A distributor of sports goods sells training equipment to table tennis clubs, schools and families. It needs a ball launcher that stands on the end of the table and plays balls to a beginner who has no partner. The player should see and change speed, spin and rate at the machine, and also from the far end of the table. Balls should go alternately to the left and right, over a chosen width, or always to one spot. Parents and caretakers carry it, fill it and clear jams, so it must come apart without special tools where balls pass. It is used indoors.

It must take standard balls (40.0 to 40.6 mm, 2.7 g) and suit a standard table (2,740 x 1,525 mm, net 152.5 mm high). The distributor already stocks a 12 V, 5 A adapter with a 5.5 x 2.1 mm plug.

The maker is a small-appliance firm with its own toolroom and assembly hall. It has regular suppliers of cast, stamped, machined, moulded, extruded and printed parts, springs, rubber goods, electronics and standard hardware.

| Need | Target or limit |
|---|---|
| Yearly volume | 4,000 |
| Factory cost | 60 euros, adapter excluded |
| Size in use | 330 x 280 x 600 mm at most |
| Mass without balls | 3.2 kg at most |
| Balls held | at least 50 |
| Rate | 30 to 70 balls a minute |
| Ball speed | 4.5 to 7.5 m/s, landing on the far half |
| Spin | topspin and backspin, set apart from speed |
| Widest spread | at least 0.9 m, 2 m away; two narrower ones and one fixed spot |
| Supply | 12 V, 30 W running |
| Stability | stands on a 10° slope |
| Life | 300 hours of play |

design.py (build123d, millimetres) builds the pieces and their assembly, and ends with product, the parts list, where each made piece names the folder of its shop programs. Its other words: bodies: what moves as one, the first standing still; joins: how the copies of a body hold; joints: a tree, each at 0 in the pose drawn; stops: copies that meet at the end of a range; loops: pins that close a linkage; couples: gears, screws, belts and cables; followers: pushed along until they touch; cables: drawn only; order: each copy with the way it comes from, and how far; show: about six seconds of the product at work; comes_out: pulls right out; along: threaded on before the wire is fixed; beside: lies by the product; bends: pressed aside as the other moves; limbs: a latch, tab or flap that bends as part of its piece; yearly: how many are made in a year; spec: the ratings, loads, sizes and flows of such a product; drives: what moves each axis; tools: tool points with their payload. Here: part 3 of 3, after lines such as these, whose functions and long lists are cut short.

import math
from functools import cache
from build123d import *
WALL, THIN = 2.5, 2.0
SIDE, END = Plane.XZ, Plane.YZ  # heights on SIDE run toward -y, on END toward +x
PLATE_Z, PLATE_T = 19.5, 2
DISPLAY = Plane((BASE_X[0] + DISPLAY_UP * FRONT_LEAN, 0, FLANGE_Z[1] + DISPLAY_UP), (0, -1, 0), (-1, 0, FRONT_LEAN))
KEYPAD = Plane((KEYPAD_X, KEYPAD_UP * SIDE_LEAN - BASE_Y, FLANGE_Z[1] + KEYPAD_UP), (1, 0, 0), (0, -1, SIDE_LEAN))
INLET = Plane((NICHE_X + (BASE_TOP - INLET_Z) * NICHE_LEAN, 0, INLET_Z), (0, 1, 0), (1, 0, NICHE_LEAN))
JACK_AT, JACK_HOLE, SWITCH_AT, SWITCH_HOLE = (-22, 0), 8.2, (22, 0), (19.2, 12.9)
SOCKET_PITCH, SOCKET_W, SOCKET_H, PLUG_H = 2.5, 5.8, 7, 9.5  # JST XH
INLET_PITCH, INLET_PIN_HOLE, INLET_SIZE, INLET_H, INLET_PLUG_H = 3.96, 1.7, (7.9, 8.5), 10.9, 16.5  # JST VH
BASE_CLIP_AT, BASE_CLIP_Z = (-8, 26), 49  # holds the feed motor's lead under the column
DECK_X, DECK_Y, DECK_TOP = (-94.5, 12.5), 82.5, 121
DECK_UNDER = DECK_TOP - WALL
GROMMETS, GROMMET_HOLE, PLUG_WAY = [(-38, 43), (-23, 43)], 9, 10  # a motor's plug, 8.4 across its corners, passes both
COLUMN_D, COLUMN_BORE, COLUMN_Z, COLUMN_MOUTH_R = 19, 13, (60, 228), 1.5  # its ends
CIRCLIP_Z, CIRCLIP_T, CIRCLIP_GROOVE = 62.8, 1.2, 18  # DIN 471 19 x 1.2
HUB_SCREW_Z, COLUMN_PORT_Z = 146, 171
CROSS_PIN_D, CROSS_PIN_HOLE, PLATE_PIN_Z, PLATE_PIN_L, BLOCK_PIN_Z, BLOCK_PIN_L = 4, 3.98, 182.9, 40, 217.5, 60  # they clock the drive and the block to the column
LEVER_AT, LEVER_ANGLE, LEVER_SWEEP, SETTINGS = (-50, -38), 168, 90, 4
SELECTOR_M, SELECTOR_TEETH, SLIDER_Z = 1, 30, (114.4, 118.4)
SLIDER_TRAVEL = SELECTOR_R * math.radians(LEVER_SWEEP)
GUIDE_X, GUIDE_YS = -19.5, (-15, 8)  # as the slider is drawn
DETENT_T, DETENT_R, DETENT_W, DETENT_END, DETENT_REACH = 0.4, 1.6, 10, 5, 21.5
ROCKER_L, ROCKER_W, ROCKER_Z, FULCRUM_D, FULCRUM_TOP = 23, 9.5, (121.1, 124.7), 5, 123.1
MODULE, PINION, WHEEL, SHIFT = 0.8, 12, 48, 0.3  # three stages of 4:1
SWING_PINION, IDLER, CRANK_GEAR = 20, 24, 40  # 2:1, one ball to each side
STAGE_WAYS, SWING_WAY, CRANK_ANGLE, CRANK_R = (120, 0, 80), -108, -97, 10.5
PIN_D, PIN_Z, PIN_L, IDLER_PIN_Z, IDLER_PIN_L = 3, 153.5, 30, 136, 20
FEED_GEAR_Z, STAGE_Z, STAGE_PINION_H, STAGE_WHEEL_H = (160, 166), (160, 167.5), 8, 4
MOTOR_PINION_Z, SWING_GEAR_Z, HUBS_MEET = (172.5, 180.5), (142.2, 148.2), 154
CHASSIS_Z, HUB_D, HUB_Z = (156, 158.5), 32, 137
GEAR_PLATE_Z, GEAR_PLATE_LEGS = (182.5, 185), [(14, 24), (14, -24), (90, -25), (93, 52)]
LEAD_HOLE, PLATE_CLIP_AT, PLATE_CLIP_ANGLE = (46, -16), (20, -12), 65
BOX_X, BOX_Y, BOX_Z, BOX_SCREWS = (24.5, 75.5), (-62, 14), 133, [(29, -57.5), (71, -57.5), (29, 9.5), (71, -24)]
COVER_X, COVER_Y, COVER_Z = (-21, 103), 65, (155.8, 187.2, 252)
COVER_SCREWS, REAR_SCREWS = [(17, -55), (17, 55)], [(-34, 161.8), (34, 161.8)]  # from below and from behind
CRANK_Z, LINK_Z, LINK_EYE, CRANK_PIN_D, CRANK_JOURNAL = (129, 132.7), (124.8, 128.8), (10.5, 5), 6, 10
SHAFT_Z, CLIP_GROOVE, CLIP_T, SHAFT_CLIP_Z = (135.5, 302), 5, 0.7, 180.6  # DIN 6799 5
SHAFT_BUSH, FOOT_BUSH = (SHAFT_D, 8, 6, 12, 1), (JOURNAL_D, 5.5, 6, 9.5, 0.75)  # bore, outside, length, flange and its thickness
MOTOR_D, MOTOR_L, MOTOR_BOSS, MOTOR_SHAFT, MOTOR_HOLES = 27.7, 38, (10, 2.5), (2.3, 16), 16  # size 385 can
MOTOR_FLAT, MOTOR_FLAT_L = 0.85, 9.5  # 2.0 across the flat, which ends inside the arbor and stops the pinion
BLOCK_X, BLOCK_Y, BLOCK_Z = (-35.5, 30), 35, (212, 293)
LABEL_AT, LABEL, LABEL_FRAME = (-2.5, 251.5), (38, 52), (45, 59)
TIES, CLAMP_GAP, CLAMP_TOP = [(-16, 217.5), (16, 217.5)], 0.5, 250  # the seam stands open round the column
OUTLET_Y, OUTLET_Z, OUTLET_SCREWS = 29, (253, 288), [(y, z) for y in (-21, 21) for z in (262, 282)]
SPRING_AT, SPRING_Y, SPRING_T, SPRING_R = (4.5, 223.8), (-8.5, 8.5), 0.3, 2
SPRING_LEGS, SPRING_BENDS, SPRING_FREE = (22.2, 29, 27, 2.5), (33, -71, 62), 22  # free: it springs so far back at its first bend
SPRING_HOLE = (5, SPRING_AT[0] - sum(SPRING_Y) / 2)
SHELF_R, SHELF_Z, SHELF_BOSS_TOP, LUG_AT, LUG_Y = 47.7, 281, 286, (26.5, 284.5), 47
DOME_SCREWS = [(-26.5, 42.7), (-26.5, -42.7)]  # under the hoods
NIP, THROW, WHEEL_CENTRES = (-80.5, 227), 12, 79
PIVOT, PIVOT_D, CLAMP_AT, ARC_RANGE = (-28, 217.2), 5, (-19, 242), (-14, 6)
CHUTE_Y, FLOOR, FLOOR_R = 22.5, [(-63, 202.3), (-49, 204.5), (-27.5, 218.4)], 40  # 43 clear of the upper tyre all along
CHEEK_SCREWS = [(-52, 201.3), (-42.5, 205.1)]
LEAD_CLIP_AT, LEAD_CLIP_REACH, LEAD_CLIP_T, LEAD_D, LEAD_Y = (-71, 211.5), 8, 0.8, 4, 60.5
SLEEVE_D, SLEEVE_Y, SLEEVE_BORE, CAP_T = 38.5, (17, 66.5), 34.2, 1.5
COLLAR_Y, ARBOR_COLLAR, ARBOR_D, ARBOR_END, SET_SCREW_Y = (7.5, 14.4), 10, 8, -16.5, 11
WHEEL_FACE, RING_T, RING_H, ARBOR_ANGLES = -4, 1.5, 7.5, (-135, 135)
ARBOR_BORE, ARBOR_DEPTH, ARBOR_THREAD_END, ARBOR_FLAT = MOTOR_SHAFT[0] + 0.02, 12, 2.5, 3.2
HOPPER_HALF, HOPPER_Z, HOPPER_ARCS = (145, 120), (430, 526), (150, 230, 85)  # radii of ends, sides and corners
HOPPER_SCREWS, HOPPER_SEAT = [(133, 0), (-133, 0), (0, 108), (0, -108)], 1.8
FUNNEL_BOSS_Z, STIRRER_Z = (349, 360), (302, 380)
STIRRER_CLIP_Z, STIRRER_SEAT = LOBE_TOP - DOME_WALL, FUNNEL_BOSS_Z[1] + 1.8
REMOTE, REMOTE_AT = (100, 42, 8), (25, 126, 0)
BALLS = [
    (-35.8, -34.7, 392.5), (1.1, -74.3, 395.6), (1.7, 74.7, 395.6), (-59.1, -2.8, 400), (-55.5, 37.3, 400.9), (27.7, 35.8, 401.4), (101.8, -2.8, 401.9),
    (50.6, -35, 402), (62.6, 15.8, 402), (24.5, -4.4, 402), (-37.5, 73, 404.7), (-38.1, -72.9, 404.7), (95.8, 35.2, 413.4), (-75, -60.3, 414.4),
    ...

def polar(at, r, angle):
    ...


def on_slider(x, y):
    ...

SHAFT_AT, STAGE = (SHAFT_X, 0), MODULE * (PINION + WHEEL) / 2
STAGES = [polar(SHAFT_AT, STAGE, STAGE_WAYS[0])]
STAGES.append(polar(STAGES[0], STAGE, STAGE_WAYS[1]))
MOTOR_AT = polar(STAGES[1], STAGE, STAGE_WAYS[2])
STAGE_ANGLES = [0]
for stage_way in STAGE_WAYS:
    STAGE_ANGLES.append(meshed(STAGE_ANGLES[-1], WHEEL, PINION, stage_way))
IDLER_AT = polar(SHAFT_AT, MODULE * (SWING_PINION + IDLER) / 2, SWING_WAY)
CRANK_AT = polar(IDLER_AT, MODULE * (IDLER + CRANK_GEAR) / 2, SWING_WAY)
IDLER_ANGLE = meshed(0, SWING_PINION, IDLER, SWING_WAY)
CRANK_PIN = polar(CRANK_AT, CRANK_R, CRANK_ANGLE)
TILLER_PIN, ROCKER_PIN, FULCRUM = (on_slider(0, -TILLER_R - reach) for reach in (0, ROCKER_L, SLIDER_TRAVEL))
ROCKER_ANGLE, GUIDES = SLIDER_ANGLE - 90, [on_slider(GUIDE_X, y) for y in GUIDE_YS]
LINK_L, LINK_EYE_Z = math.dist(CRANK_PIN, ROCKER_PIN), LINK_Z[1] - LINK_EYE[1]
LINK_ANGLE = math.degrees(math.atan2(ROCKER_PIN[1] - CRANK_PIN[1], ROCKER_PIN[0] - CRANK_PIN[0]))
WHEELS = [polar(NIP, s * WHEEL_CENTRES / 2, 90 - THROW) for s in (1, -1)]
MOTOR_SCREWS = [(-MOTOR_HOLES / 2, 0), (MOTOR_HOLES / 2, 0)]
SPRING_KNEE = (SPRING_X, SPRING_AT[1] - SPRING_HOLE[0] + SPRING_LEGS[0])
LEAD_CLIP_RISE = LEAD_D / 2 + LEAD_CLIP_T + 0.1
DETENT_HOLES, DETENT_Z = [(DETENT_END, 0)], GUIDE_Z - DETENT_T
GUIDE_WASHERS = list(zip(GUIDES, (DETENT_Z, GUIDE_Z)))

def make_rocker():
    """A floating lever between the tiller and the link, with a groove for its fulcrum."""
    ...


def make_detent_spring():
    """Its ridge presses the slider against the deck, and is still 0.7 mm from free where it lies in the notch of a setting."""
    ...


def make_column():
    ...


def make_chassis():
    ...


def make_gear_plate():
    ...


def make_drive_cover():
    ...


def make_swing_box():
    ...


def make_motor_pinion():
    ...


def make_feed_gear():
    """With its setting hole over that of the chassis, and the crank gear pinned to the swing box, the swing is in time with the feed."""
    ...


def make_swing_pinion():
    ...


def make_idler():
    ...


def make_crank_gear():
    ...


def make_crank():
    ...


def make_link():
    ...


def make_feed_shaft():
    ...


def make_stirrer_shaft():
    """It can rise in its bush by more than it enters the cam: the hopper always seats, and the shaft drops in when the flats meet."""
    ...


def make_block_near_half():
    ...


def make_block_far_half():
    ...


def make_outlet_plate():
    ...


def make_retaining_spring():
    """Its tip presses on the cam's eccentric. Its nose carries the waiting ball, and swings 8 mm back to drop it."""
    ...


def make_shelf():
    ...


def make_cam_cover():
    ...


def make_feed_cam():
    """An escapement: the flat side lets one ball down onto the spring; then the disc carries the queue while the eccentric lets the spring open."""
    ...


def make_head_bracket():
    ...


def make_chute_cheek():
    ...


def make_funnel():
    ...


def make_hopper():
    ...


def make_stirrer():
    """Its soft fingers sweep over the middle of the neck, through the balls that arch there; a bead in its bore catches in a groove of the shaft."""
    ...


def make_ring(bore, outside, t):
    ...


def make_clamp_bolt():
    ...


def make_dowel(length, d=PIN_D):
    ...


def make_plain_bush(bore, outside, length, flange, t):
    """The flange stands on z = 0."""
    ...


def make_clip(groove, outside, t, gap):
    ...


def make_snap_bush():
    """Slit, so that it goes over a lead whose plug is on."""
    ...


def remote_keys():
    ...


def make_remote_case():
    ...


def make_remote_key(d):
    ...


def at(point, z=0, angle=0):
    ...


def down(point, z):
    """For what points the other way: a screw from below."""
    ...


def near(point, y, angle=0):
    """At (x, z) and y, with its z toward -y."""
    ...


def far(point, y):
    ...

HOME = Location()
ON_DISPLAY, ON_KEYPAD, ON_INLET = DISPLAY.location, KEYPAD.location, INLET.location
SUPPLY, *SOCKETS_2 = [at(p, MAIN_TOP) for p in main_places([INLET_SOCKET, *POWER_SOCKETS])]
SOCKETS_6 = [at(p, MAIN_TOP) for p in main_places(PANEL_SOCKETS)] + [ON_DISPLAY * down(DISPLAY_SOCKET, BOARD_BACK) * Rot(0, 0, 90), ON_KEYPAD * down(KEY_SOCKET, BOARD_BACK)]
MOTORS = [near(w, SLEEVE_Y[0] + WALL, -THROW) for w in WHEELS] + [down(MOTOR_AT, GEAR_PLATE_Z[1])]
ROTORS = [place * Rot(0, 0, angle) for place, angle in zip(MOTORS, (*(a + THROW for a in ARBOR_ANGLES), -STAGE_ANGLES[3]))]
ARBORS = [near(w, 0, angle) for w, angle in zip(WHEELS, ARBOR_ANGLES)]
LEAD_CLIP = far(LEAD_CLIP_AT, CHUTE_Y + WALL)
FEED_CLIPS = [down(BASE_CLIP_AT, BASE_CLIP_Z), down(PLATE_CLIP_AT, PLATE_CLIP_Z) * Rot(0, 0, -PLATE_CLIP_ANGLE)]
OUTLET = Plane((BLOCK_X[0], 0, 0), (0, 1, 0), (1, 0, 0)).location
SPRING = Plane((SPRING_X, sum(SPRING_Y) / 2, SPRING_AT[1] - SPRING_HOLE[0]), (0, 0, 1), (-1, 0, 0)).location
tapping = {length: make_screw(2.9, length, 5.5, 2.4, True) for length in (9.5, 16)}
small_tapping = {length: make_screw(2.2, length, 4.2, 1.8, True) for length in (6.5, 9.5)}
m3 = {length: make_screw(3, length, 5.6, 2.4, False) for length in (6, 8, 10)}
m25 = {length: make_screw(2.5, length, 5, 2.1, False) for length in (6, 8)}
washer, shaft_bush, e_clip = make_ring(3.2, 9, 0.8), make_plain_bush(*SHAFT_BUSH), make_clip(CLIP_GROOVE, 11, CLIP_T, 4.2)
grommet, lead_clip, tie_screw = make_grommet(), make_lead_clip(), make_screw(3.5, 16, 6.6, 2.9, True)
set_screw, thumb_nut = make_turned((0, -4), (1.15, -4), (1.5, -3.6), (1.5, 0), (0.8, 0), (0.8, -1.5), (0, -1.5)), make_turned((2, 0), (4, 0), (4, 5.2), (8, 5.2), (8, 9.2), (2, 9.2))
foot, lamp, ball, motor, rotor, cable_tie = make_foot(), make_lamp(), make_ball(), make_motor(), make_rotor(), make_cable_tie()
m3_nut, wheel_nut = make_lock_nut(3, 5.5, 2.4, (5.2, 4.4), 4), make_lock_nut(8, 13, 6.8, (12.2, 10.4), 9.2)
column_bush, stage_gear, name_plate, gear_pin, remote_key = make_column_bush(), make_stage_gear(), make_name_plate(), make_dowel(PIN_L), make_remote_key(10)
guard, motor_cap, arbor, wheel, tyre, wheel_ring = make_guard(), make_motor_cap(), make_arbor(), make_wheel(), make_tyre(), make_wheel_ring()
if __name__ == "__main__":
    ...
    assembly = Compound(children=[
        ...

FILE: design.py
        at(TILLER_PIN, 0, ROCKER_ANGLE) * make_rocker(),  # Rocker-1
        at(on_slider(GUIDE_X, GUIDE_YS[0] + DETENT_END), DETENT_Z, ROCKER_ANGLE) * make_detent_spring(),  # Detent spring-1
        *[down(p, z) * washer for p, z in GUIDE_WASHERS],  # Washer
        *[down(p, z - 0.8) * tapping[16] for p, z in GUIDE_WASHERS],  # Guide screw
        HOME * make_column(),  # Column-1
        near((0, PLATE_PIN_Z), PLATE_PIN_L / 2) * make_dowel(PLATE_PIN_L, CROSS_PIN_D),  # Plate pin-1
        near((0, BLOCK_PIN_Z), BLOCK_PIN_L / 2) * make_dowel(BLOCK_PIN_L, CROSS_PIN_D),  # Block pin-1
        at((0, 0), CIRCLIP_Z + CIRCLIP_T) * make_ring(COLUMN_D + 0.1, 26, 1),  # Thrust washer-1
        at((0, 0), CIRCLIP_Z) * make_clip(CIRCLIP_GROOVE, 23, CIRCLIP_T, 2.5),  # Circlip-1
        END.offset(COLUMN_D / 2).location * at((0, COLUMN_PORT_Z)) * make_snap_bush(),  # Cable bush-1
        HOME * make_chassis(),  # Chassis-1
        far((0, HUB_SCREW_Z), HUB_D / 2 - 1) * m3[10],  # Hub screw-1
        HOME * make_swing_box(),  # Swing box-1
        *[at(p, CHASSIS_Z[1]) * tapping[9.5] for p in BOX_SCREWS],  # Box screw
        at(SHAFT_AT, SWING_GEAR_Z[0] - 0.1 - FOOT_BUSH[4]) * make_plain_bush(*FOOT_BUSH),  # Foot bush-1
        at(IDLER_AT, IDLER_PIN_Z) * make_dowel(IDLER_PIN_L),  # Idler pin-1
        at(IDLER_AT, 0, IDLER_ANGLE) * make_idler(),  # Idler-1
        at(CRANK_AT, 0, CRANK_ANGLE) * make_crank(),  # Crank-1
        at(CRANK_AT, 0, CRANK_ANGLE) * make_crank_gear(),  # Crank gear-1
        at(CRANK_AT, SWING_GEAR_Z[1]) * washer,  # Washer-3
        at(CRANK_AT, SWING_GEAR_Z[1] + 0.8) * tapping[9.5],  # Crank screw-1
        at(CRANK_PIN, 0, LINK_ANGLE) * make_link(),  # Link-1
        down(CRANK_PIN, LINK_EYE_Z - 0.2) * washer,  # Washer-4
        down(CRANK_PIN, LINK_EYE_Z - 1) * tapping[9.5],  # Crank screw-2
        at(SHAFT_AT) * make_feed_shaft(),  # Feed shaft-1
        at(SHAFT_AT) * make_swing_pinion(),  # Swing pinion-1
        at(SHAFT_AT) * make_feed_gear(),  # Feed gear-1
        at(SHAFT_AT, SHAFT_CLIP_Z) * e_clip,  # E-clip-1
        *[at(p, PIN_Z) * gear_pin for p in STAGES],  # Gear pin
        *[at(p, z, angle) * stage_gear for p, z, angle in zip(STAGES, STAGE_Z, STAGE_ANGLES[1:])],  # Stage gear
        at(MOTOR_AT, MOTOR_PINION_Z[0], STAGE_ANGLES[3]) * make_motor_pinion(),  # Motor pinion-1
        HOME * make_gear_plate(),  # Gear plate-1
        down(SHAFT_AT, GEAR_PLATE_Z[0]) * shaft_bush,  # Shaft bush-1
        *[MOTORS[2] * at(p, WALL) * m25[6] for p in MOTOR_SCREWS],  # Feed motor screw
        *[down(p, CHASSIS_Z[0]) * tapping[9.5] for p in GEAR_PLATE_LEGS],  # Leg screw
        HOME * make_drive_cover(),  # Drive cover-1
        *[down(p, CHASSIS_Z[0]) * tapping[9.5] for p in COVER_SCREWS],  # Cover screw
        *[END.offset(COVER_X[1] - 0.05).location * at(p) * tapping[9.5] for p in REAR_SCREWS],  # Cover screw
        HOME * make_block_near_half(),  # Block near half-1
        HOME * make_block_far_half(),  # Block far half-1
        *[far(p, WALL + 0.5) * tie_screw for p in TIES],  # Tie screw
        near(LABEL_AT, -BLOCK_Y - 0.6) * name_plate,  # Name plate-1
        SPRING * make_retaining_spring(),  # Retaining spring-1
        SPRING * down(SPRING_HOLE, -THIN) * m3[8],  # Spring screw-1
        SPRING * at(SPRING_HOLE, SPRING_T, 30) * m3_nut,  # Spring nut-1
        OUTLET * make_outlet_plate(),  # Outlet plate-1
        *[OUTLET * down(p, -THIN) * tapping[9.5] for p in OUTLET_SCREWS],  # Outlet screw
        at(SHAFT_AT) * make_shelf(),  # Shelf-1
        near(LUG_AT, -LUG_Y) * tapping[9.5],  # Shelf screw-1
        far(LUG_AT, LUG_Y) * tapping[9.5],  # Shelf screw-2
        at(SHAFT_AT, SHELF_BOSS_TOP) * shaft_bush,  # Shaft bush-2
        at(SHAFT_AT) * make_feed_cam(),  # Feed cam-1
        at(SHAFT_AT) * make_cam_cover(),  # Cam cover-1
        *[at(SHAFT_AT) * down(p, BLOCK_Z[1] - THIN) * small_tapping[6.5] for p in DOME_SCREWS],  # Cam cover screw
        HOME * make_head_bracket(),  # Head bracket-1
        near((0, 0), -CHUTE_Y) * make_chute_cheek(),  # Chute cheek-1

        *[near(p, -CHUTE_Y - WALL) * small_tapping[9.5] for p in CHEEK_SCREWS],  # Cheek screw
        *[place * lead_clip for place in (LEAD_CLIP, *FEED_CLIPS)],  # Lead clip
        *[place * Pos(0, 0, LEAD_CLIP_T) * tapping[9.5] for place in FEED_CLIPS],  # Relief screw
        near(LEAD_CLIP_AT, CHUTE_Y) * m3[8],  # Clip screw-1
        LEAD_CLIP * Pos(0, 0, LEAD_CLIP_T) * m3_nut,  # Clip nut-1
        near(CLAMP_AT, CHUTE_Y + 5) * make_clamp_bolt(),  # Clamp bolt-1
        far(CLAMP_AT, BLOCK_Y) * thumb_nut,  # Thumb nut-1
        *[place * motor for place in MOTORS],  # Motor
        *[place * rotor for place in ROTORS],  # Motor rotor
        *[near(w, SLEEVE_Y[0], angle - THROW) * guard for w, angle in zip(WHEELS, (0, 180))],  # Guard
        *[place * at(p, WALL + THIN) * m25[8] for place in MOTORS[:2] for p in MOTOR_SCREWS],  # Wheel motor screw
        *[far(w, SLEEVE_Y[1]) * motor_cap for w in WHEELS],  # Motor cap
        *[Plane((x + 14, LEAD_Y, z), (0, 0, 1), (1, 0, 0)).location * cable_tie for x, z in WHEELS],  # Cable tie
        *[place * arbor for place in ARBORS],  # Arbor
        *[place * Location((4 + MOTOR_FLAT, 0, -SET_SCREW_Y), (0, 90, 0)) * set_screw for place in ARBORS],  # Set screw
        *[place * wheel for place in ARBORS],  # Wheel
        *[place * tyre for place in ARBORS],  # Tyre
        *[place * Pos(0, 0, -WHEEL_FACE) * wheel_ring for place in ARBORS],  # Wheel ring
        *[near(w, WHEEL_FACE - RING_T) * wheel_nut for w in WHEELS],  # Wheel nut
        HOME * make_funnel(),  # Funnel-1
        at(SHAFT_AT, FUNNEL_BOSS_Z[1]) * shaft_bush,  # Shaft bush-3
        at(SHAFT_AT) * make_stirrer_shaft(),  # Stirrer shaft-1
        at(SHAFT_AT, STIRRER_CLIP_Z) * e_clip,  # E-clip-2
        at(SHAFT_AT) * make_stirrer(),  # Stirrer-1
        HOME * make_hopper(),  # Hopper-1
        *[at(p, HOPPER_Z[0] + HOPPER_SEAT) * small_tapping[6.5] for p in HOPPER_SCREWS],  # Hopper screw
        *[Pos(*p) * ball for p in BALLS],  # Ball
        Pos(*REMOTE_AT) * make_remote_case(),  # Remote-1
        *[Pos(*REMOTE_AT) * at(p) * remote_key for p in remote_keys()],  # Remote key
        Pos(*REMOTE_AT) * at((38, 9)) * make_remote_key(13),  # Remote power key-1
    ])


# ---- The product
def copies(name, *numbers):
    return [f"{name}-{n}" for n in numbers or (1,)]


def every(name, count):
    return copies(name, *range(1, count + 1))


def one(*names):
    return [f"{name}-1" for name in names]


def made(name, material, finish, **words):
    return {name: {"folder": name.lower().replace(" ", "_"), "material": material, "finish": finish, **words}}


def bought(what, *names, **words):
    return {name: {"bought": what, **words} for name in names}


def thread(male, d, pitch, start, end):
    return {"male": male, "d": d, "pitch": pitch, "from": list(start), "to": list(end)}


def put(names, way=None, travel=25, **words):
    step = {"put": one(names) if isinstance(names, str) and names[0] != "@" else [names] if isinstance(names, str) else names, **words}
    return step | {"from": [round(v, 4) for v in way], "travel": travel} if way else step


def group(name, *steps):
    return {"group": name, "steps": list(steps)}


def hinge(name, on, point, axis=(0, 0, 1), **words):
    return {"name": name, "type": "hinge", "on": on, "moves": name, "at": list(point), "axis": list(axis), **words}


def gears(follows, drive, ratio, follower, driver):
    return {"follows": follows, "drive": drive, "ratio": ratio, "between": [follower, driver]}


def stop(body, place, *local, way=None):
    """A point of a cable, given on a placed part, and the way it runs there."""
    point = (place * Pos(*local)).position
    return [body, [round(v, 2) for v in point]] + ([[round(v, 3) for v in (place * Pos(*local) * Pos(*way)).position - point]] if way else [])


def lead(d, finish, *through):
    return {"d": d, "finish": finish, "through": list(through)}


UP, DOWN, FRONT, REAR, NEAR, FAR = (0, 0, 1), (0, 0, -1), (-1, 0, 0), (1, 0, 0), (0, -1, 0), (0, 1, 0)
BLACK, ORANGE, GREY, IVORY, SMOKE = "#161616 plastic", "#ff6a0a plastic", "#6f6860 plastic", "#ece8dc plastic", "#34140b plastic"
MOTOR = "DC motor 385, 12 V, 6000 rpm, 10 mN m rated, 0.8 A, stall 45 mN m 2.5 A, with thermal protector, suppressor and lead"
RATIO, INWARD = (WHEEL / PINION) ** 3, [*on_slider(0, 1), 0]
BALL_COPIES = every("Ball", len(BALLS))


def panel_steps(name, plane, parts, socket, loose, screws):
    out, back = tuple(plane.z_dir), tuple(-plane.z_dir)
    board = "Display board" if name == "Display" else "Key board"
    return [group(board, put(board), *(put(p, out) for p in parts), put(copies("Panel socket", socket), back), put(copies("Panel plug", socket), back)),
            group(name, put(f"{name} bezel"), put(f"{name} face", out), *(put(p, back) for p in loose), put(f"@{board}", back), put(copies("Panel screw", *screws), back)),
            put(f"@{name}", out, 40)]


def wheel_steps(n):
    set_way = polar((0, 0), 1, ARBOR_ANGLES[n - 1])
    return [put(copies("Motor", n) + copies("Motor rotor", n), FAR, 70), put(copies("Guard", n), NEAR, 60), put(copies("Wheel motor screw", 2 * n - 1, 2 * n), NEAR, 60),
            put(copies("Arbor", n), NEAR, 50), put(copies("Set screw", n), (set_way[0], 0, set_way[1]), 12),
            group(f"wheel {n}", put(copies("Wheel", n)), put(copies("Tyre", n), NEAR)), put(f"@wheel {n}", NEAR, 40),
            put(copies("Wheel ring", n), NEAR), put(copies("Wheel nut", n), NEAR), put(copies("Cable tie", n + 2), in_place="tied"), put(copies("Motor cap", n), FAR)]


def wheel_copies(n):
    return [f"{name}-{n}" for name in ("Arbor", "Motor rotor", "Set screw", "Wheel", "Tyre", "Wheel ring", "Wheel nut")]


product = {
    "name": "Table tennis robot",
    "yearly": 4000,
    "pieces": {
        **made("Base shell", "ABS", BLACK), **made("Deck", "ABS", BLACK), **made("Link hood", "ABS", BLACK),
        **made("Bottom plate", "steel DC01", "zinc steel"), **made("Dial", "steel DC01", "blackened steel"),
        **made("Display bezel", "ABS", BLACK), **made("Keypad bezel", "ABS", BLACK),
        **made("Display face", "PC", "#1f3558 plastic"), **made("Keypad face", "PC", "#8d9096 plastic"), **made("Name plate", "PC", "#9a9ca2 plastic"),
        **made("Key mat", "silicone", "#a4a7ac plastic"), **made("Start key", "silicone", ORANGE),
        **made("Main board", "FR4", "green plastic"), **made("Display board", "FR4", "green plastic"), **made("Key board", "FR4", "green plastic"),
        **made("Lever", "ABS", "chrome"), **made("Selector pinion", "acetal (POM)", IVORY), **made("Selector slider", "PA6", IVORY),
        **made("Column", "mild steel S235", "blackened steel", threads=[thread(False, 3, 0.5, (0, COLUMN_D / 2, HUB_SCREW_Z), (0, COLUMN_BORE / 2, HUB_SCREW_Z))]),
        **made("Column bush", "acetal (POM)", BLACK),
        **made("Chassis", "ABS", BLACK), **made("Gear plate", "ABS", BLACK), **made("Swing box", "ABS", BLACK), **made("Drive cover", "ABS", ORANGE),
        **made("Motor pinion", "PA6", IVORY), **made("Stage gear", "acetal (POM)", IVORY), **made("Feed gear", "PA6", IVORY),
        **made("Swing pinion", "acetal (POM)", IVORY), **made("Idler", "PA6", IVORY), **made("Crank gear", "acetal (POM)", IVORY),
        **made("Crank", "acetal (POM)", BLACK), **made("Link", "PA6-GF30", BLACK), **made("Rocker", "acetal (POM)", BLACK), **made("Tiller", "ABS", BLACK),
        **made("Feed shaft", "stainless steel 303", "stainless steel"), **made("Stirrer shaft", "stainless steel 303", "stainless steel"),
        **made("Block near half", "ABS", BLACK), **made("Block far half", "ABS", BLACK), **made("Outlet plate", "ABS", BLACK),
        **made("Retaining spring", "stainless spring steel 301", "stainless steel", flexible=True), **made("Detent spring", "stainless spring steel 301", "stainless steel", flexible=True),
        **made("Shelf", "ABS", BLACK), **made("Cam cover", "PC", "clear"), **made("Feed cam", "PC", "clear"),
        **made("Head bracket", "PA6-GF30", GREY), **made("Chute cheek", "PA6-GF30", GREY), **made("Motor cap", "TPU", GREY), **made("Guard", "PC", "clear"),
        **made("Arbor", "stainless steel 303", "stainless steel", threads=[thread(True, ARBOR_D, 1.25, (0, 0, -ARBOR_END - 1), (0, 0, ARBOR_THREAD_END)), thread(False, 3, 0.5, (ARBOR_COLLAR / 2, 0, -SET_SCREW_Y), (1, 0, -SET_SCREW_Y))]),
        **made("Wheel", "PA6-GF30", "#8a8883 plastic"), **made("Tyre", "foam", "#958f85 plastic"), **made("Wheel ring", "PC", "clear"),
        **made("Funnel", "PC", SMOKE), **made("Hopper", "SAN", "clear"), **made("Stirrer", "TPU", IVORY),
        **bought("TAPPING 3.5x16", "Tie screw"), **bought("TAPPING 2.9x16", "Guide screw"),
        **bought("TAPPING 2.9x9.5", "Plate screw", "Deck screw", "Lever screw", "Box screw", "Leg screw", "Cover screw", "Outlet screw", "Shelf screw", "Crank screw", "Relief screw"),
        **bought("TAPPING 2.2x6.5", "Panel screw", "Hopper screw", "Cam cover screw"), **bought("TAPPING 2.2x9.5", "Cheek screw"),
        **bought("ISO7045 M3x6", "Board screw"), **bought("ISO7045 M3x8", "Spring screw", "Clip screw"), **bought("ISO7045 M3x10 with locking patch", "Hub screw"),
        **bought("ISO7045 M2.5x6 with locking patch", "Feed motor screw"), **bought("ISO7045 M2.5x8 with locking patch", "Wheel motor screw"), **bought("ISO4026 M3x4 with locking patch", "Set screw"),
        **bought("ISO4017 M4x16", "Clamp bolt"), **bought("DIN466 M4", "Thumb nut", finish=BLACK), **bought("ISO10511 M3", "Spring nut", "Clip nut"),
        **bought("ISO7040 M8", "Wheel nut"), **bought("ISO4035 M8x1", "Jack nut"), **bought("CLINCH M6", "Clinch nut"), **bought("STANDOFF M3x8", "Standoff"),
        **bought("DIN6799 5", "E-clip"), **bought("ISO2338 3x30", "Gear pin"), **bought("ISO2338 3x20", "Idler pin"), **bought("ISO2338 4x40", "Plate pin"), **bought("ISO2338 4x60", "Block pin"),
        **bought("JACK 5.5x2.1", "Jack"), **bought("SWITCH rocker", "Power switch"),
        **bought("large washer DIN 9021 M3", "Washer", material="steel", finish="zinc steel"),
        **bought("shim washer DIN 988 19x26x1", "Thrust washer", material="steel", finish="steel"),
        **bought("circlip DIN 471 19x1.2", "Circlip", material="spring steel", finish="blackened steel"),
        **bought("dry polymer flanged bush 6x8x6, flange 12x1", "Shaft bush", material="PA6-GF30", finish=GREY),
        **bought("dry polymer flanged bush 4x5.5x6, flange 9.5x0.75", "Foot bush", material="PA6-GF30", finish=GREY),
        **bought("levelling foot 32 mm, M6 stem", "Foot", finish=BLACK, grams=22, threads=[thread(True, 6, 1, (0, 0, PLATE_Z + 11), (0, 0, PLATE_Z))]),
        **bought("cable tie 2.5 mm, as strain relief", "Cable tie", material="PA6", finish=BLACK),
        **bought("P-clip for 4 mm cable", "Lead clip", material="PA6", finish=BLACK),
        **bought("open snap bush for a 10 mm hole, bore 8", "Cable bush", material="PA6", finish=BLACK),
        **bought("slit cable grommet 4x9x2.5", "Grommet", material="rubber", finish="black rubber"),
        **bought(MOTOR, "Motor", finish="zinc steel", grams=70, threads=[thread(False, 2.5, 0.45, (*p, 0), (*p, -5)) for p in MOTOR_SCREWS]),
        **bought(MOTOR, "Motor rotor", finish="steel"),
        **bought("three-digit LED display, 17 mm, common cathode", "Digit case", finish="#1f3558 plastic", grams=5),
        **bought("three-digit LED display, 17 mm, common cathode", "Digit segments", finish="white plastic", grams=2),
        **bought("LED 5 mm flat top, 2 V 10 mA", "Lamp", finish="#b9bcc2 plastic", grams=0.3),
        **bought("infrared receiver 38 kHz 5 V, 5 mm round", "Receiver", finish="white plastic", grams=0.3),
        **bought("JST VH header 2-way 10 A", "Inlet socket", finish="white plastic", grams=0.6), **bought("JST VH plug 2-way 10 A", "Inlet plug", finish="white plastic", grams=0.6),
        **bought("JST XH header 2-way 3 A", "Power socket", finish="white plastic", grams=0.3), **bought("JST XH plug 2-way 3 A", "Power plug", finish="white plastic", grams=0.2),
        **bought("JST XH header 6-way", "Panel socket", finish="white plastic", grams=0.7), **bought("JST XH plug 6-way", "Panel plug", finish="white plastic", grams=0.5),
        **bought("infrared remote control, 7 keys", "Remote", finish="#3c4250 plastic", grams=22),
        **bought("infrared remote control, 7 keys", "Remote key", finish="#a4a7ac plastic", grams=0.1),
        **bought("infrared remote control, 7 keys", "Remote power key", finish="#e02020 plastic", grams=0.1),
        **bought("table tennis ball 40 mm", "Ball", material="ABS", finish="#ff9600 plastic", grams=2.7, prop=True),
    },
    "bodies": {
        "base": one("Base shell"),
        "selector": one("Lever", "Selector pinion", "Lever screw"),
        "slider": one("Selector slider"),
        "swing": one("Column", "Plate pin", "Block pin", "Tiller", "Cable bush", "Thrust washer", "Circlip", "Chassis", "Hub screw", "Swing box", "Foot bush", "Idler pin", "Gear plate", "Drive cover", "Block near half", "Block far half",
                     "Name plate", "Retaining spring", "Spring screw", "Spring nut", "Outlet plate", "Shelf", "Cam cover", "Funnel", "Hopper")
        + copies("Motor", 3) + copies("Lead clip", 3) + copies("Relief screw", 2) + BALL_COPIES + [c for name, n in (("Box screw", 4), ("Gear pin", 2), ("Shaft bush", 3), ("Feed motor screw", 2), ("Leg screw", 4), ("Cover screw", 4), ("Tie screw", 2),
                                                                 ("Outlet screw", 4), ("Shelf screw", 2), ("Cam cover screw", 2), ("Hopper screw", 4)) for c in every(name, n)],
        "feed": one("Feed shaft", "Swing pinion", "Feed gear", "Feed cam", "Stirrer shaft", "Stirrer") + every("E-clip", 2),
        "last stage": copies("Stage gear", 1), "first stage": copies("Stage gear", 2), "feed rotor": copies("Motor rotor", 3) + one("Motor pinion"),
        "idler": one("Idler"), "crank": one("Crank", "Crank gear") + copies("Washer", 3, 4) + every("Crank screw", 2), "link": one("Link"), "rocker": one("Rocker"),
        "arc": one("Head bracket", "Chute cheek", "Clamp bolt", "Lead clip", "Clip screw", "Clip nut") + every("Cheek screw", 2) + every("Motor", 2) + every("Guard", 2) + every("Wheel motor screw", 4) + every("Motor cap", 2) + copies("Cable tie", 3, 4),
        "arc clamp": one("Thumb nut"),
        "upper wheel": wheel_copies(1), "lower wheel": wheel_copies(2),
    },
    "joins": [
        *([c, "Bottom plate-1", "press"] for c in every("Clinch nut", 4) + every("Standoff", 4)),
        *([c, "Main board-1", "solder"] for c in one("Inlet socket") + every("Power socket", 3) + every("Panel socket", 2)),
        *([c, "Display board-1", "solder"] for c in one("Digit case", "Receiver") + every("Lamp", 2) + copies("Panel socket", 3)),
        *([c, "Key board-1", "solder"] for c in copies("Lamp", 3, 4) + copies("Panel socket", 4)),
        *([f"{kind} plug-{n}", f"{kind} socket-{n}", "press"] for kind, count in (("Inlet", 1), ("Power", 3), ("Panel", 4)) for n in range(1, count + 1)),
        *([c, "Base shell-1", "snap"] for c in one("Display bezel", "Keypad bezel", "Power switch")),
        ["Display face-1", "Display bezel-1", "glue"], ["Keypad face-1", "Keypad bezel-1", "glue"], ["Dial-1", "Deck-1", "glue"], ["Name plate-1", "Block near half-1", "glue"],
        *([c, "Deck-1", "press"] for c in every("Column bush", 2)), *([c, "Deck-1", "snap"] for c in every("Grommet", 2)),
        ["Circlip-1", "Column-1", "snap"], ["E-clip-1", "Feed shaft-1", "snap"], ["E-clip-2", "Stirrer shaft-1", "snap"],
        ["Foot bush-1", "Swing box-1", "press"], ["Idler pin-1", "Swing box-1", "press"], *([c, "Chassis-1", "press"] for c in every("Gear pin", 2)),
        ["Shaft bush-1", "Gear plate-1", "press"], ["Shaft bush-2", "Shelf-1", "press"], ["Shaft bush-3", "Funnel-1", "press"],
        ["Swing pinion-1", "Feed shaft-1", "press"], ["Feed gear-1", "Feed shaft-1", "press"], ["Motor pinion-1", "Motor rotor-3", "press"], ["Stirrer-1", "Stirrer shaft-1", "press"],
        *([f"Tyre-{n}", f"Wheel-{n}", "glue"] for n in (1, 2)), *([c, "Head bracket-1", "press"] for c in every("Motor cap", 2)),
        *([c, "Column-1", "press"] for c in one("Plate pin", "Block pin")), ["Stirrer shaft-1", "Feed shaft-1", "rests"],
        ["Clamp bolt-1", "Head bracket-1", "press"], ["Cable bush-1", "Column-1", "snap"], ["Funnel-1", "Block near half-1", "rests"], ["Funnel-1", "Block far half-1", "rests"],
    ],
    "joints": [
        hinge("swing", "base", (0, 0, HUB_Z), range=[-15.5, 15.5]),
        hinge("selector", "base", (*LEVER_AT, DECK_TOP), range=[0, LEVER_SWEEP], holds_by=["Detent spring-1", "Selector slider-1"]),
        {"name": "slider", "type": "slide", "on": "base", "moves": "slider", "at": [*GUIDES[0], SLIDER_Z[0]], "axis": INWARD, "range": [0, round(SLIDER_TRAVEL, 2)]},
        hinge("feed", "swing", (*SHAFT_AT, GEAR_PLATE_Z[1])),
        hinge("last stage", "swing", (*STAGES[0], STAGE_Z[0] + 5)), hinge("first stage", "swing", (*STAGES[1], STAGE_Z[1] + 5)), hinge("feed rotor", "swing", (*MOTOR_AT, GEAR_PLATE_Z[1])),
        hinge("idler", "swing", (*IDLER_AT, sum(SWING_GEAR_Z) / 2)), hinge("crank", "swing", (*CRANK_AT, BOX_Z + 4)), hinge("link", "crank", (*CRANK_PIN, sum(LINK_Z) / 2)),
        hinge("rocker", "swing", (*TILLER_PIN, sum(LINK_Z) / 2), range=[-29, 29]),
        hinge("arc", "swing", (PIVOT[0], 0, PIVOT[1]), FAR, range=list(ARC_RANGE), after={"arc clamp": 180}, holds_by=["Thumb nut-1", "Block far half-1"]),
        {"name": "arc clamp", "type": "screw", "on": "arc", "moves": "arc clamp", "at": [CLAMP_AT[0], BLOCK_Y, CLAMP_AT[1]], "axis": [0, 1, 0], "pitch": 0.7, "range": [0, 4500], "comes_out": True},
        hinge("upper wheel", "arc", (WHEELS[0][0], SLEEVE_Y[0], WHEELS[0][1]), FAR), hinge("lower wheel", "arc", (WHEELS[1][0], SLEEVE_Y[0], WHEELS[1][1]), NEAR),
    ],
    "stops": [*({"joint": "arc", "at": a, "between": ["Clamp bolt-1", "Block far half-1"]} for a in ARC_RANGE),
              *({"joint": "selector", "at": a, "between": ["Selector slider-1", "Deck-1"]} for a in (0, LEVER_SWEEP))],
    "loops": [{"between": ["rocker", "link"], "at": [*ROCKER_PIN, sum(LINK_Z) / 2], "axis": [0, 0, 1]},
              {"between": ["rocker", "slider"], "type": "slot", "along": INWARD, "at": [*FULCRUM, FULCRUM_TOP - 1], "axis": [0, 0, 1]}],
    "bends": [["Detent spring-1", "Selector slider-1"]],
    "limbs": [{"name": "gate", "of": "Retaining spring-1", "box": [[SPRING_LEGS[0], -10, -20], [90, 10, 30]], "at": [SPRING_KNEE[0], 0, SPRING_KNEE[1]], "axis": [0, 1, 0], "range": [-1, 19]}],
    "followers": [{"joint": "gate", "between": ["gate", "Feed cam-1"], "toward": 1}],
    "couples": [
        gears("last stage", "feed", -WHEEL / PINION, "Stage gear-1", "Feed gear-1"), gears("first stage", "last stage", -WHEEL / PINION, "Stage gear-2", "Stage gear-1"),
        gears("feed rotor", "first stage", -WHEEL / PINION, "Motor pinion-1", "Stage gear-2"),
        gears("idler", "feed", -SWING_PINION / IDLER, "Idler-1", "Swing pinion-1"), gears("crank", "idler", -IDLER / CRANK_GEAR, "Crank gear-1", "Idler-1"),
        gears("slider", "selector", SLIDER_TRAVEL / LEVER_SWEEP, "Selector slider-1", "Selector pinion-1"),
    ],
    # 80 balls a minute at 5120 rpm of the motor, with 75% through three stages, its peak set by the bridge's 0.9 A.
    "drives": [{"joint": "feed", "by": ["Motor-3", "Motor rotor-3"], "rated": round(0.01 * RATIO * 0.75, 2), "peak": 0.58, "speed": 480},
               *({"joint": name, "by": [f"Motor-{n}", f"Motor rotor-{n}"], "rated": 0.01, "peak": 0.02, "speed": 30000} for n, name in ((1, "upper wheel"), (2, "lower wheel")))],
    "tools": [{"on": "Head bracket-1", "at": [NIP[0], 0, NIP[1]], "payload_kg": 0.0027}],
    # 12 V, 5 A from an outside adapter: 5 A jack, 6 A power switch and 0.75 mm2 wires to the main board's VH plug, which fits no other socket; there a 4 A fuse and a series MOSFET against wrong polarity.
    # 12 V rail, 2.5 A running and 3.6 A at most: three motors of 0.8 A, each on its own two-core lead of 0.33 mm2 with an XH plug, and on a 3.6 A bridge that limits it to 1.3 A (wheels) or 0.9 A (feed).
    # 5 V rail, 0.15 A at most, from the main board's regulator: controller; digits, lamps and infrared receiver on one six-core lead; keys and lamps on the other.
    # The orange key pauses the feed and then the wheels; the power switch cuts all three. A shunt for each motor tells the controller of a jam: it turns that motor back and on again.
    # A motor that stays stalled is cut by its own thermal protector.
    "cables": [
        # Each lead to the main board lies in a loop inside the base, and reaches its socket while the bottom plate stands 80 mm off
        lead(2, "red plastic", stop("base", ON_INLET, JACK_AT[0] + 1.5, 0, -13, way=DOWN), stop("base", ON_INLET, 0, 0, -30, way=REAR), stop("base", ON_INLET, SWITCH_AT[0] - 3.5, 0, -17.1, way=UP)),
        lead(2, "red plastic", stop("base", ON_INLET, SWITCH_AT[0] + 3.5, 0, -17.1, way=DOWN), stop("base", HOME, 24, 16, 55), stop("base", HOME, 22, -16, 64), stop("base", HOME, 10, -42, 68), stop("base", HOME, -7, -34, 66),
             stop("base", SUPPLY, -INLET_PITCH / 2, 0, INLET_PLUG_H, way=DOWN)),
        lead(2, "black plastic", stop("base", ON_INLET, JACK_AT[0] - 1.5, 0, -13, way=DOWN), stop("base", HOME, 27, -34, 49), stop("base", HOME, 22, -56, 51), stop("base", HOME, 2, -56, 54),
             stop("base", HOME, -3, -30, 57), stop("base", SUPPLY, INLET_PITCH / 2, 0, INLET_PLUG_H, way=DOWN)),
        lead(3.5, "grey plastic", stop("base", SOCKETS_6[0], 0, 0, PLUG_H, way=UP), stop("base", HOME, -45, -32, 57), stop("base", HOME, -43, -54, 59), stop("base", HOME, -59, -69, 58), stop("base", HOME, -75, -55, 55),
             stop("base", HOME, -80, -38, 54), stop("base", SOCKETS_6[2], 0, 0, PLUG_H, way=DOWN)),
        lead(3.5, "grey plastic", stop("base", SOCKETS_6[1], 0, 0, PLUG_H, way=UP), stop("base", HOME, -24, -15, 68), stop("base", HOME, -26, -33, 85), stop("base", HOME, -29, -51, 71), stop("base", HOME, -31, -59, 52),
             stop("base", SOCKETS_6[3], 0, 0, PLUG_H, way=DOWN)),
        # Each wheel's lead bows behind the head: 118 and 124 mm between its grips, which the swing and the arc draw 83 and 107 apart
        lead(LEAD_D, "black rubber", stop("base", SOCKETS_2[0], 0, 0, PLUG_H, way=UP), stop("base", HOME, -32, 18, 57), stop("base", HOME, -46, -2, 63), stop("base", HOME, -70, 2, 69), stop("base", HOME, -72, 27, 76),
             stop("base", HOME, -52, 41, 85), stop("base", HOME, *GROMMETS[0], DECK_UNDER - 12, way=UP), stop("base", HOME, *GROMMETS[0], DECK_TOP + 3, way=UP),
             stop("base", HOME, -46, 50, 143), stop("arc", HOME, -38, 72, 155), stop("arc", HOME, -35, 80, 174), stop("arc", HOME, -45, 71, 190),
             stop("arc", HOME, WHEELS[1][0] + 21, LEAD_Y, WHEELS[1][1], way=FRONT), stop("arc", HOME, WHEELS[1][0] + 11.5, LEAD_Y, WHEELS[1][1], way=FRONT)),
        lead(LEAD_D, "black rubber", stop("base", SOCKETS_2[1], 0, 0, PLUG_H, way=UP), stop("base", HOME, 3, 38, 60), stop("base", HOME, 23, 52, 66), stop("base", HOME, 15, 76, 70), stop("base", HOME, -12, 76, 74),
             stop("base", HOME, -25, 57, 82), stop("base", HOME, *GROMMETS[1], DECK_UNDER - 12, way=UP), stop("base", HOME, *GROMMETS[1], DECK_TOP + 3, way=UP),
             stop("base", HOME, -29, 42, 145), stop("arc", HOME, -41, 66, 170), stop("arc", HOME, -60, 45, 189), stop("arc", LEAD_CLIP, LEAD_CLIP_REACH, 0, LEAD_CLIP_RISE, way=NEAR),
             stop("arc", HOME, -38, 55, 250, way=UP), stop("arc", HOME, WHEELS[0][0] + 21, LEAD_Y, WHEELS[0][1], way=FRONT),
             stop("arc", HOME, WHEELS[0][0] + 11.5, LEAD_Y, WHEELS[0][1], way=FRONT)),
        # The feed's lead is clipped at both ends of the column, and twists between them
        lead(LEAD_D, "black rubber", stop("base", SOCKETS_2[2], 0, 0, PLUG_H, way=UP), stop("base", HOME, -50, 52, 57), stop("base", HOME, -37, 74, 53), stop("base", HOME, -11, 72, 48),
             stop("base", FEED_CLIPS[0], LEAD_CLIP_REACH, 0, LEAD_CLIP_RISE, way=FAR),
             stop("base", HOME, 0, 14, BASE_CLIP_Z - LEAD_CLIP_RISE, way=NEAR), stop("base", HOME, 0, 0, COLUMN_Z[0], way=UP), stop("swing", HOME, -4, 0, COLUMN_PORT_Z - 13, way=UP),
             stop("swing", HOME, 9, 0, COLUMN_PORT_Z, way=REAR), stop("swing", FEED_CLIPS[1], LEAD_CLIP_REACH, 0, LEAD_CLIP_RISE, way=FAR), stop("swing", HOME, 34, -10, COLUMN_PORT_Z),
             stop("swing", HOME, *LEAD_HOLE, GEAR_PLATE_Z[1], way=UP), stop("swing", HOME, 47, -3, 225), stop("swing", HOME, 53, 28, 243), stop("swing", MOTORS[2], -11, 0, -MOTOR_L - 4, way=UP)),
    ],
    "order": [
        put("Base shell"),
        *panel_steps("Display", DISPLAY, [one("Digit case", "Digit segments"), one("Receiver") + every("Lamp", 2)], 3, [], (1, 2, 3, 4)),
        *panel_steps("Keypad", KEYPAD, [copies("Lamp", 3, 4)], 4, [one("Key mat", "Start key")], (5, 6, 7, 8)),
        put(one("Jack", "Power switch"), tuple(INLET.z_dir)), put("Jack nut", tuple(-INLET.z_dir), 15),
        group("feed shaft", put("Feed shaft"), put("Feed gear", DOWN, 35), put("Swing pinion", DOWN)),
        group("swing box", put("Swing box"), put(one("Foot bush", "Idler pin"), UP), put("Idler", UP), put("Crank", DOWN), put("Crank gear", UP), put(copies("Washer", 3), UP), put("Crank screw", UP)),
        group("gear plate", put("Gear plate"), put("Shaft bush", DOWN), put(copies("Motor", 3) + copies("Motor rotor", 3), UP), put(every("Feed motor screw", 2), DOWN), put("Motor pinion", DOWN),
              put(copies("Lead clip", 3), DOWN), put(copies("Relief screw", 2), DOWN)),
        group("column", put("Column"), put("Plate pin", FAR, 40)),
        # Setting pins stand in the crank gear and the feed gear while the feed shaft goes in. Its clip overhangs the stage gears, and goes on after them.
        # The feed motor's plug goes through the column's port and down before the bush is snapped in
        group("drive", put("Chassis"), put(every("Gear pin", 2), UP, 35), put("@swing box", DOWN), put(every("Box screw", 4), UP), put("@feed shaft", UP, 50),
              put(copies("Stage gear", 1), UP, 30), put(copies("Stage gear", 2), UP, 30), put("E-clip", FRONT, 12), put("@gear plate", UP, 150), put(every("Leg screw", 4), DOWN),
              put("@column", UP, 140), put("Cable bush", path=[[7, 0, 0], [0, 9, 0], [7, 0, 0], [0, 70, 0]]), put("Hub screw", FAR),
              put("Drive cover", UP, 150), put(every("Cover screw", 2), DOWN), put(copies("Cover screw", 3, 4), REAR), put("Block pin", FAR, 50)),
        group("deck", put("Deck"), put(copies("Column bush", 1), UP), put(copies("Column bush", 2), DOWN), put("Dial", UP),
              put("Selector pinion", DOWN, 65), put("Lever", UP), put("Lever screw", UP), put("Selector slider", DOWN, 65), put("Rocker", UP), put("Tiller", UP), put("Link", UP), put("Link hood", UP),
              put("Detent spring", DOWN, 55), put(every("Washer", 2), DOWN, 55), put(every("Guide screw", 2), DOWN, 65), put("@drive", UP, 90), put(copies("Washer", 4), DOWN), put(copies("Crank screw", 2), DOWN),
              put("Thrust washer", DOWN), put("Circlip", DOWN)),
        put("@deck", UP, 65), put(every("Deck screw", 4), UP, 15), put(copies("Lead clip", 2), DOWN, 40), put("Relief screw", DOWN, 40),
        group("far half", put("Block far half"), put("Retaining spring", NEAR, 30), put("Spring nut", NEAR, 15), put("Spring screw", REAR), put("Outlet plate", FRONT), put(copies("Outlet screw", 3, 4), FRONT)),
        put("@far half", FAR, 90),
        group("head", put("Head bracket"), put("Clamp bolt", NEAR, 60), put("Clip screw", NEAR, 60), put("Lead clip", FAR), put("Clip nut", FAR),
              *wheel_steps(1), *wheel_steps(2), put("Chute cheek", NEAR), put(every("Cheek screw", 2), NEAR)),
        put("@head", NEAR, 140), put("Thumb nut", FAR),
        group("near half", put("Block near half"), put("Name plate", NEAR)), put("@near half", NEAR, 70), put(every("Tie screw", 2), FAR, 50), put(every("Outlet screw", 2), FRONT, 15),
        group("shelf", put("Shelf"), put(copies("Shaft bush", 2), UP), put("Feed cam", UP), put("Cam cover", UP, 35), put(every("Cam cover screw", 2), DOWN)),
        # A setting pin in the far half holds the retaining spring forward while the shelf goes on
        put("@shelf", UP, 50), put(copies("Shelf screw", 1), NEAR), put(copies("Shelf screw", 2), FAR),
        # The wheel motors' plugs go down through the deck before the grommets go round their leads; every lead is plugged in before the base is closed
        put(every("Grommet", 2), UP), put(every("Cable tie", 2), in_place="tied"),
        group("main board", put("Main board"), put(one("Inlet socket") + every("Power socket", 3) + every("Panel socket", 2), UP)),
        group("bottom", put("Bottom plate"), put(every("Clinch nut", 4), UP), put(every("Standoff", 4), DOWN), put("@main board", UP), put(every("Board screw", 4), UP),
              put(one("Inlet plug") + every("Power plug", 3) + every("Panel plug", 2), UP)),
        put("@bottom", DOWN, 30), put(every("Plate screw", 6), DOWN), put(every("Foot", 4), DOWN),
        group("hopper", put("Funnel"), put(copies("Shaft bush", 3), UP, 80), put("Stirrer shaft", UP, 130), put(copies("E-clip", 2), FRONT, 10), put("Stirrer", UP, 70), put("Hopper", UP), put(every("Hopper screw", 4), UP, 110)),
        put("@hopper", UP, 30),
        *(put([c], UP, 190) for c in BALL_COPIES),
        put(one("Remote", "Remote power key") + every("Remote key", 6), UP),
    ],
    "beside": one("Remote", "Remote power key") + every("Remote key", 6),
    "show": [{"move": {"arc clamp": 180}, "seconds": 0.3}, {"move": {"arc": -10}, "seconds": 0.6}, {"move": {"arc": 3}, "seconds": 0.6}, {"move": {"arc clamp": 0}, "seconds": 0.3},
             {"light": True, "move": {"upper wheel": 720, "lower wheel": 540}, "seconds": 0.6},
             {"move": {"feed": 1440, "upper wheel": 9000, "lower wheel": 6500}, "seconds": 3, "steady": True}, {"move": {"selector": LEVER_SWEEP}, "seconds": 0.5},
             {"move": {"feed": 2160, "upper wheel": 13000, "lower wheel": 9400}, "seconds": 1.5, "steady": True}],
    "spec": {"size": [300, 240, 530], "grams": 2800, "volts": 12, "watts": 30},
}
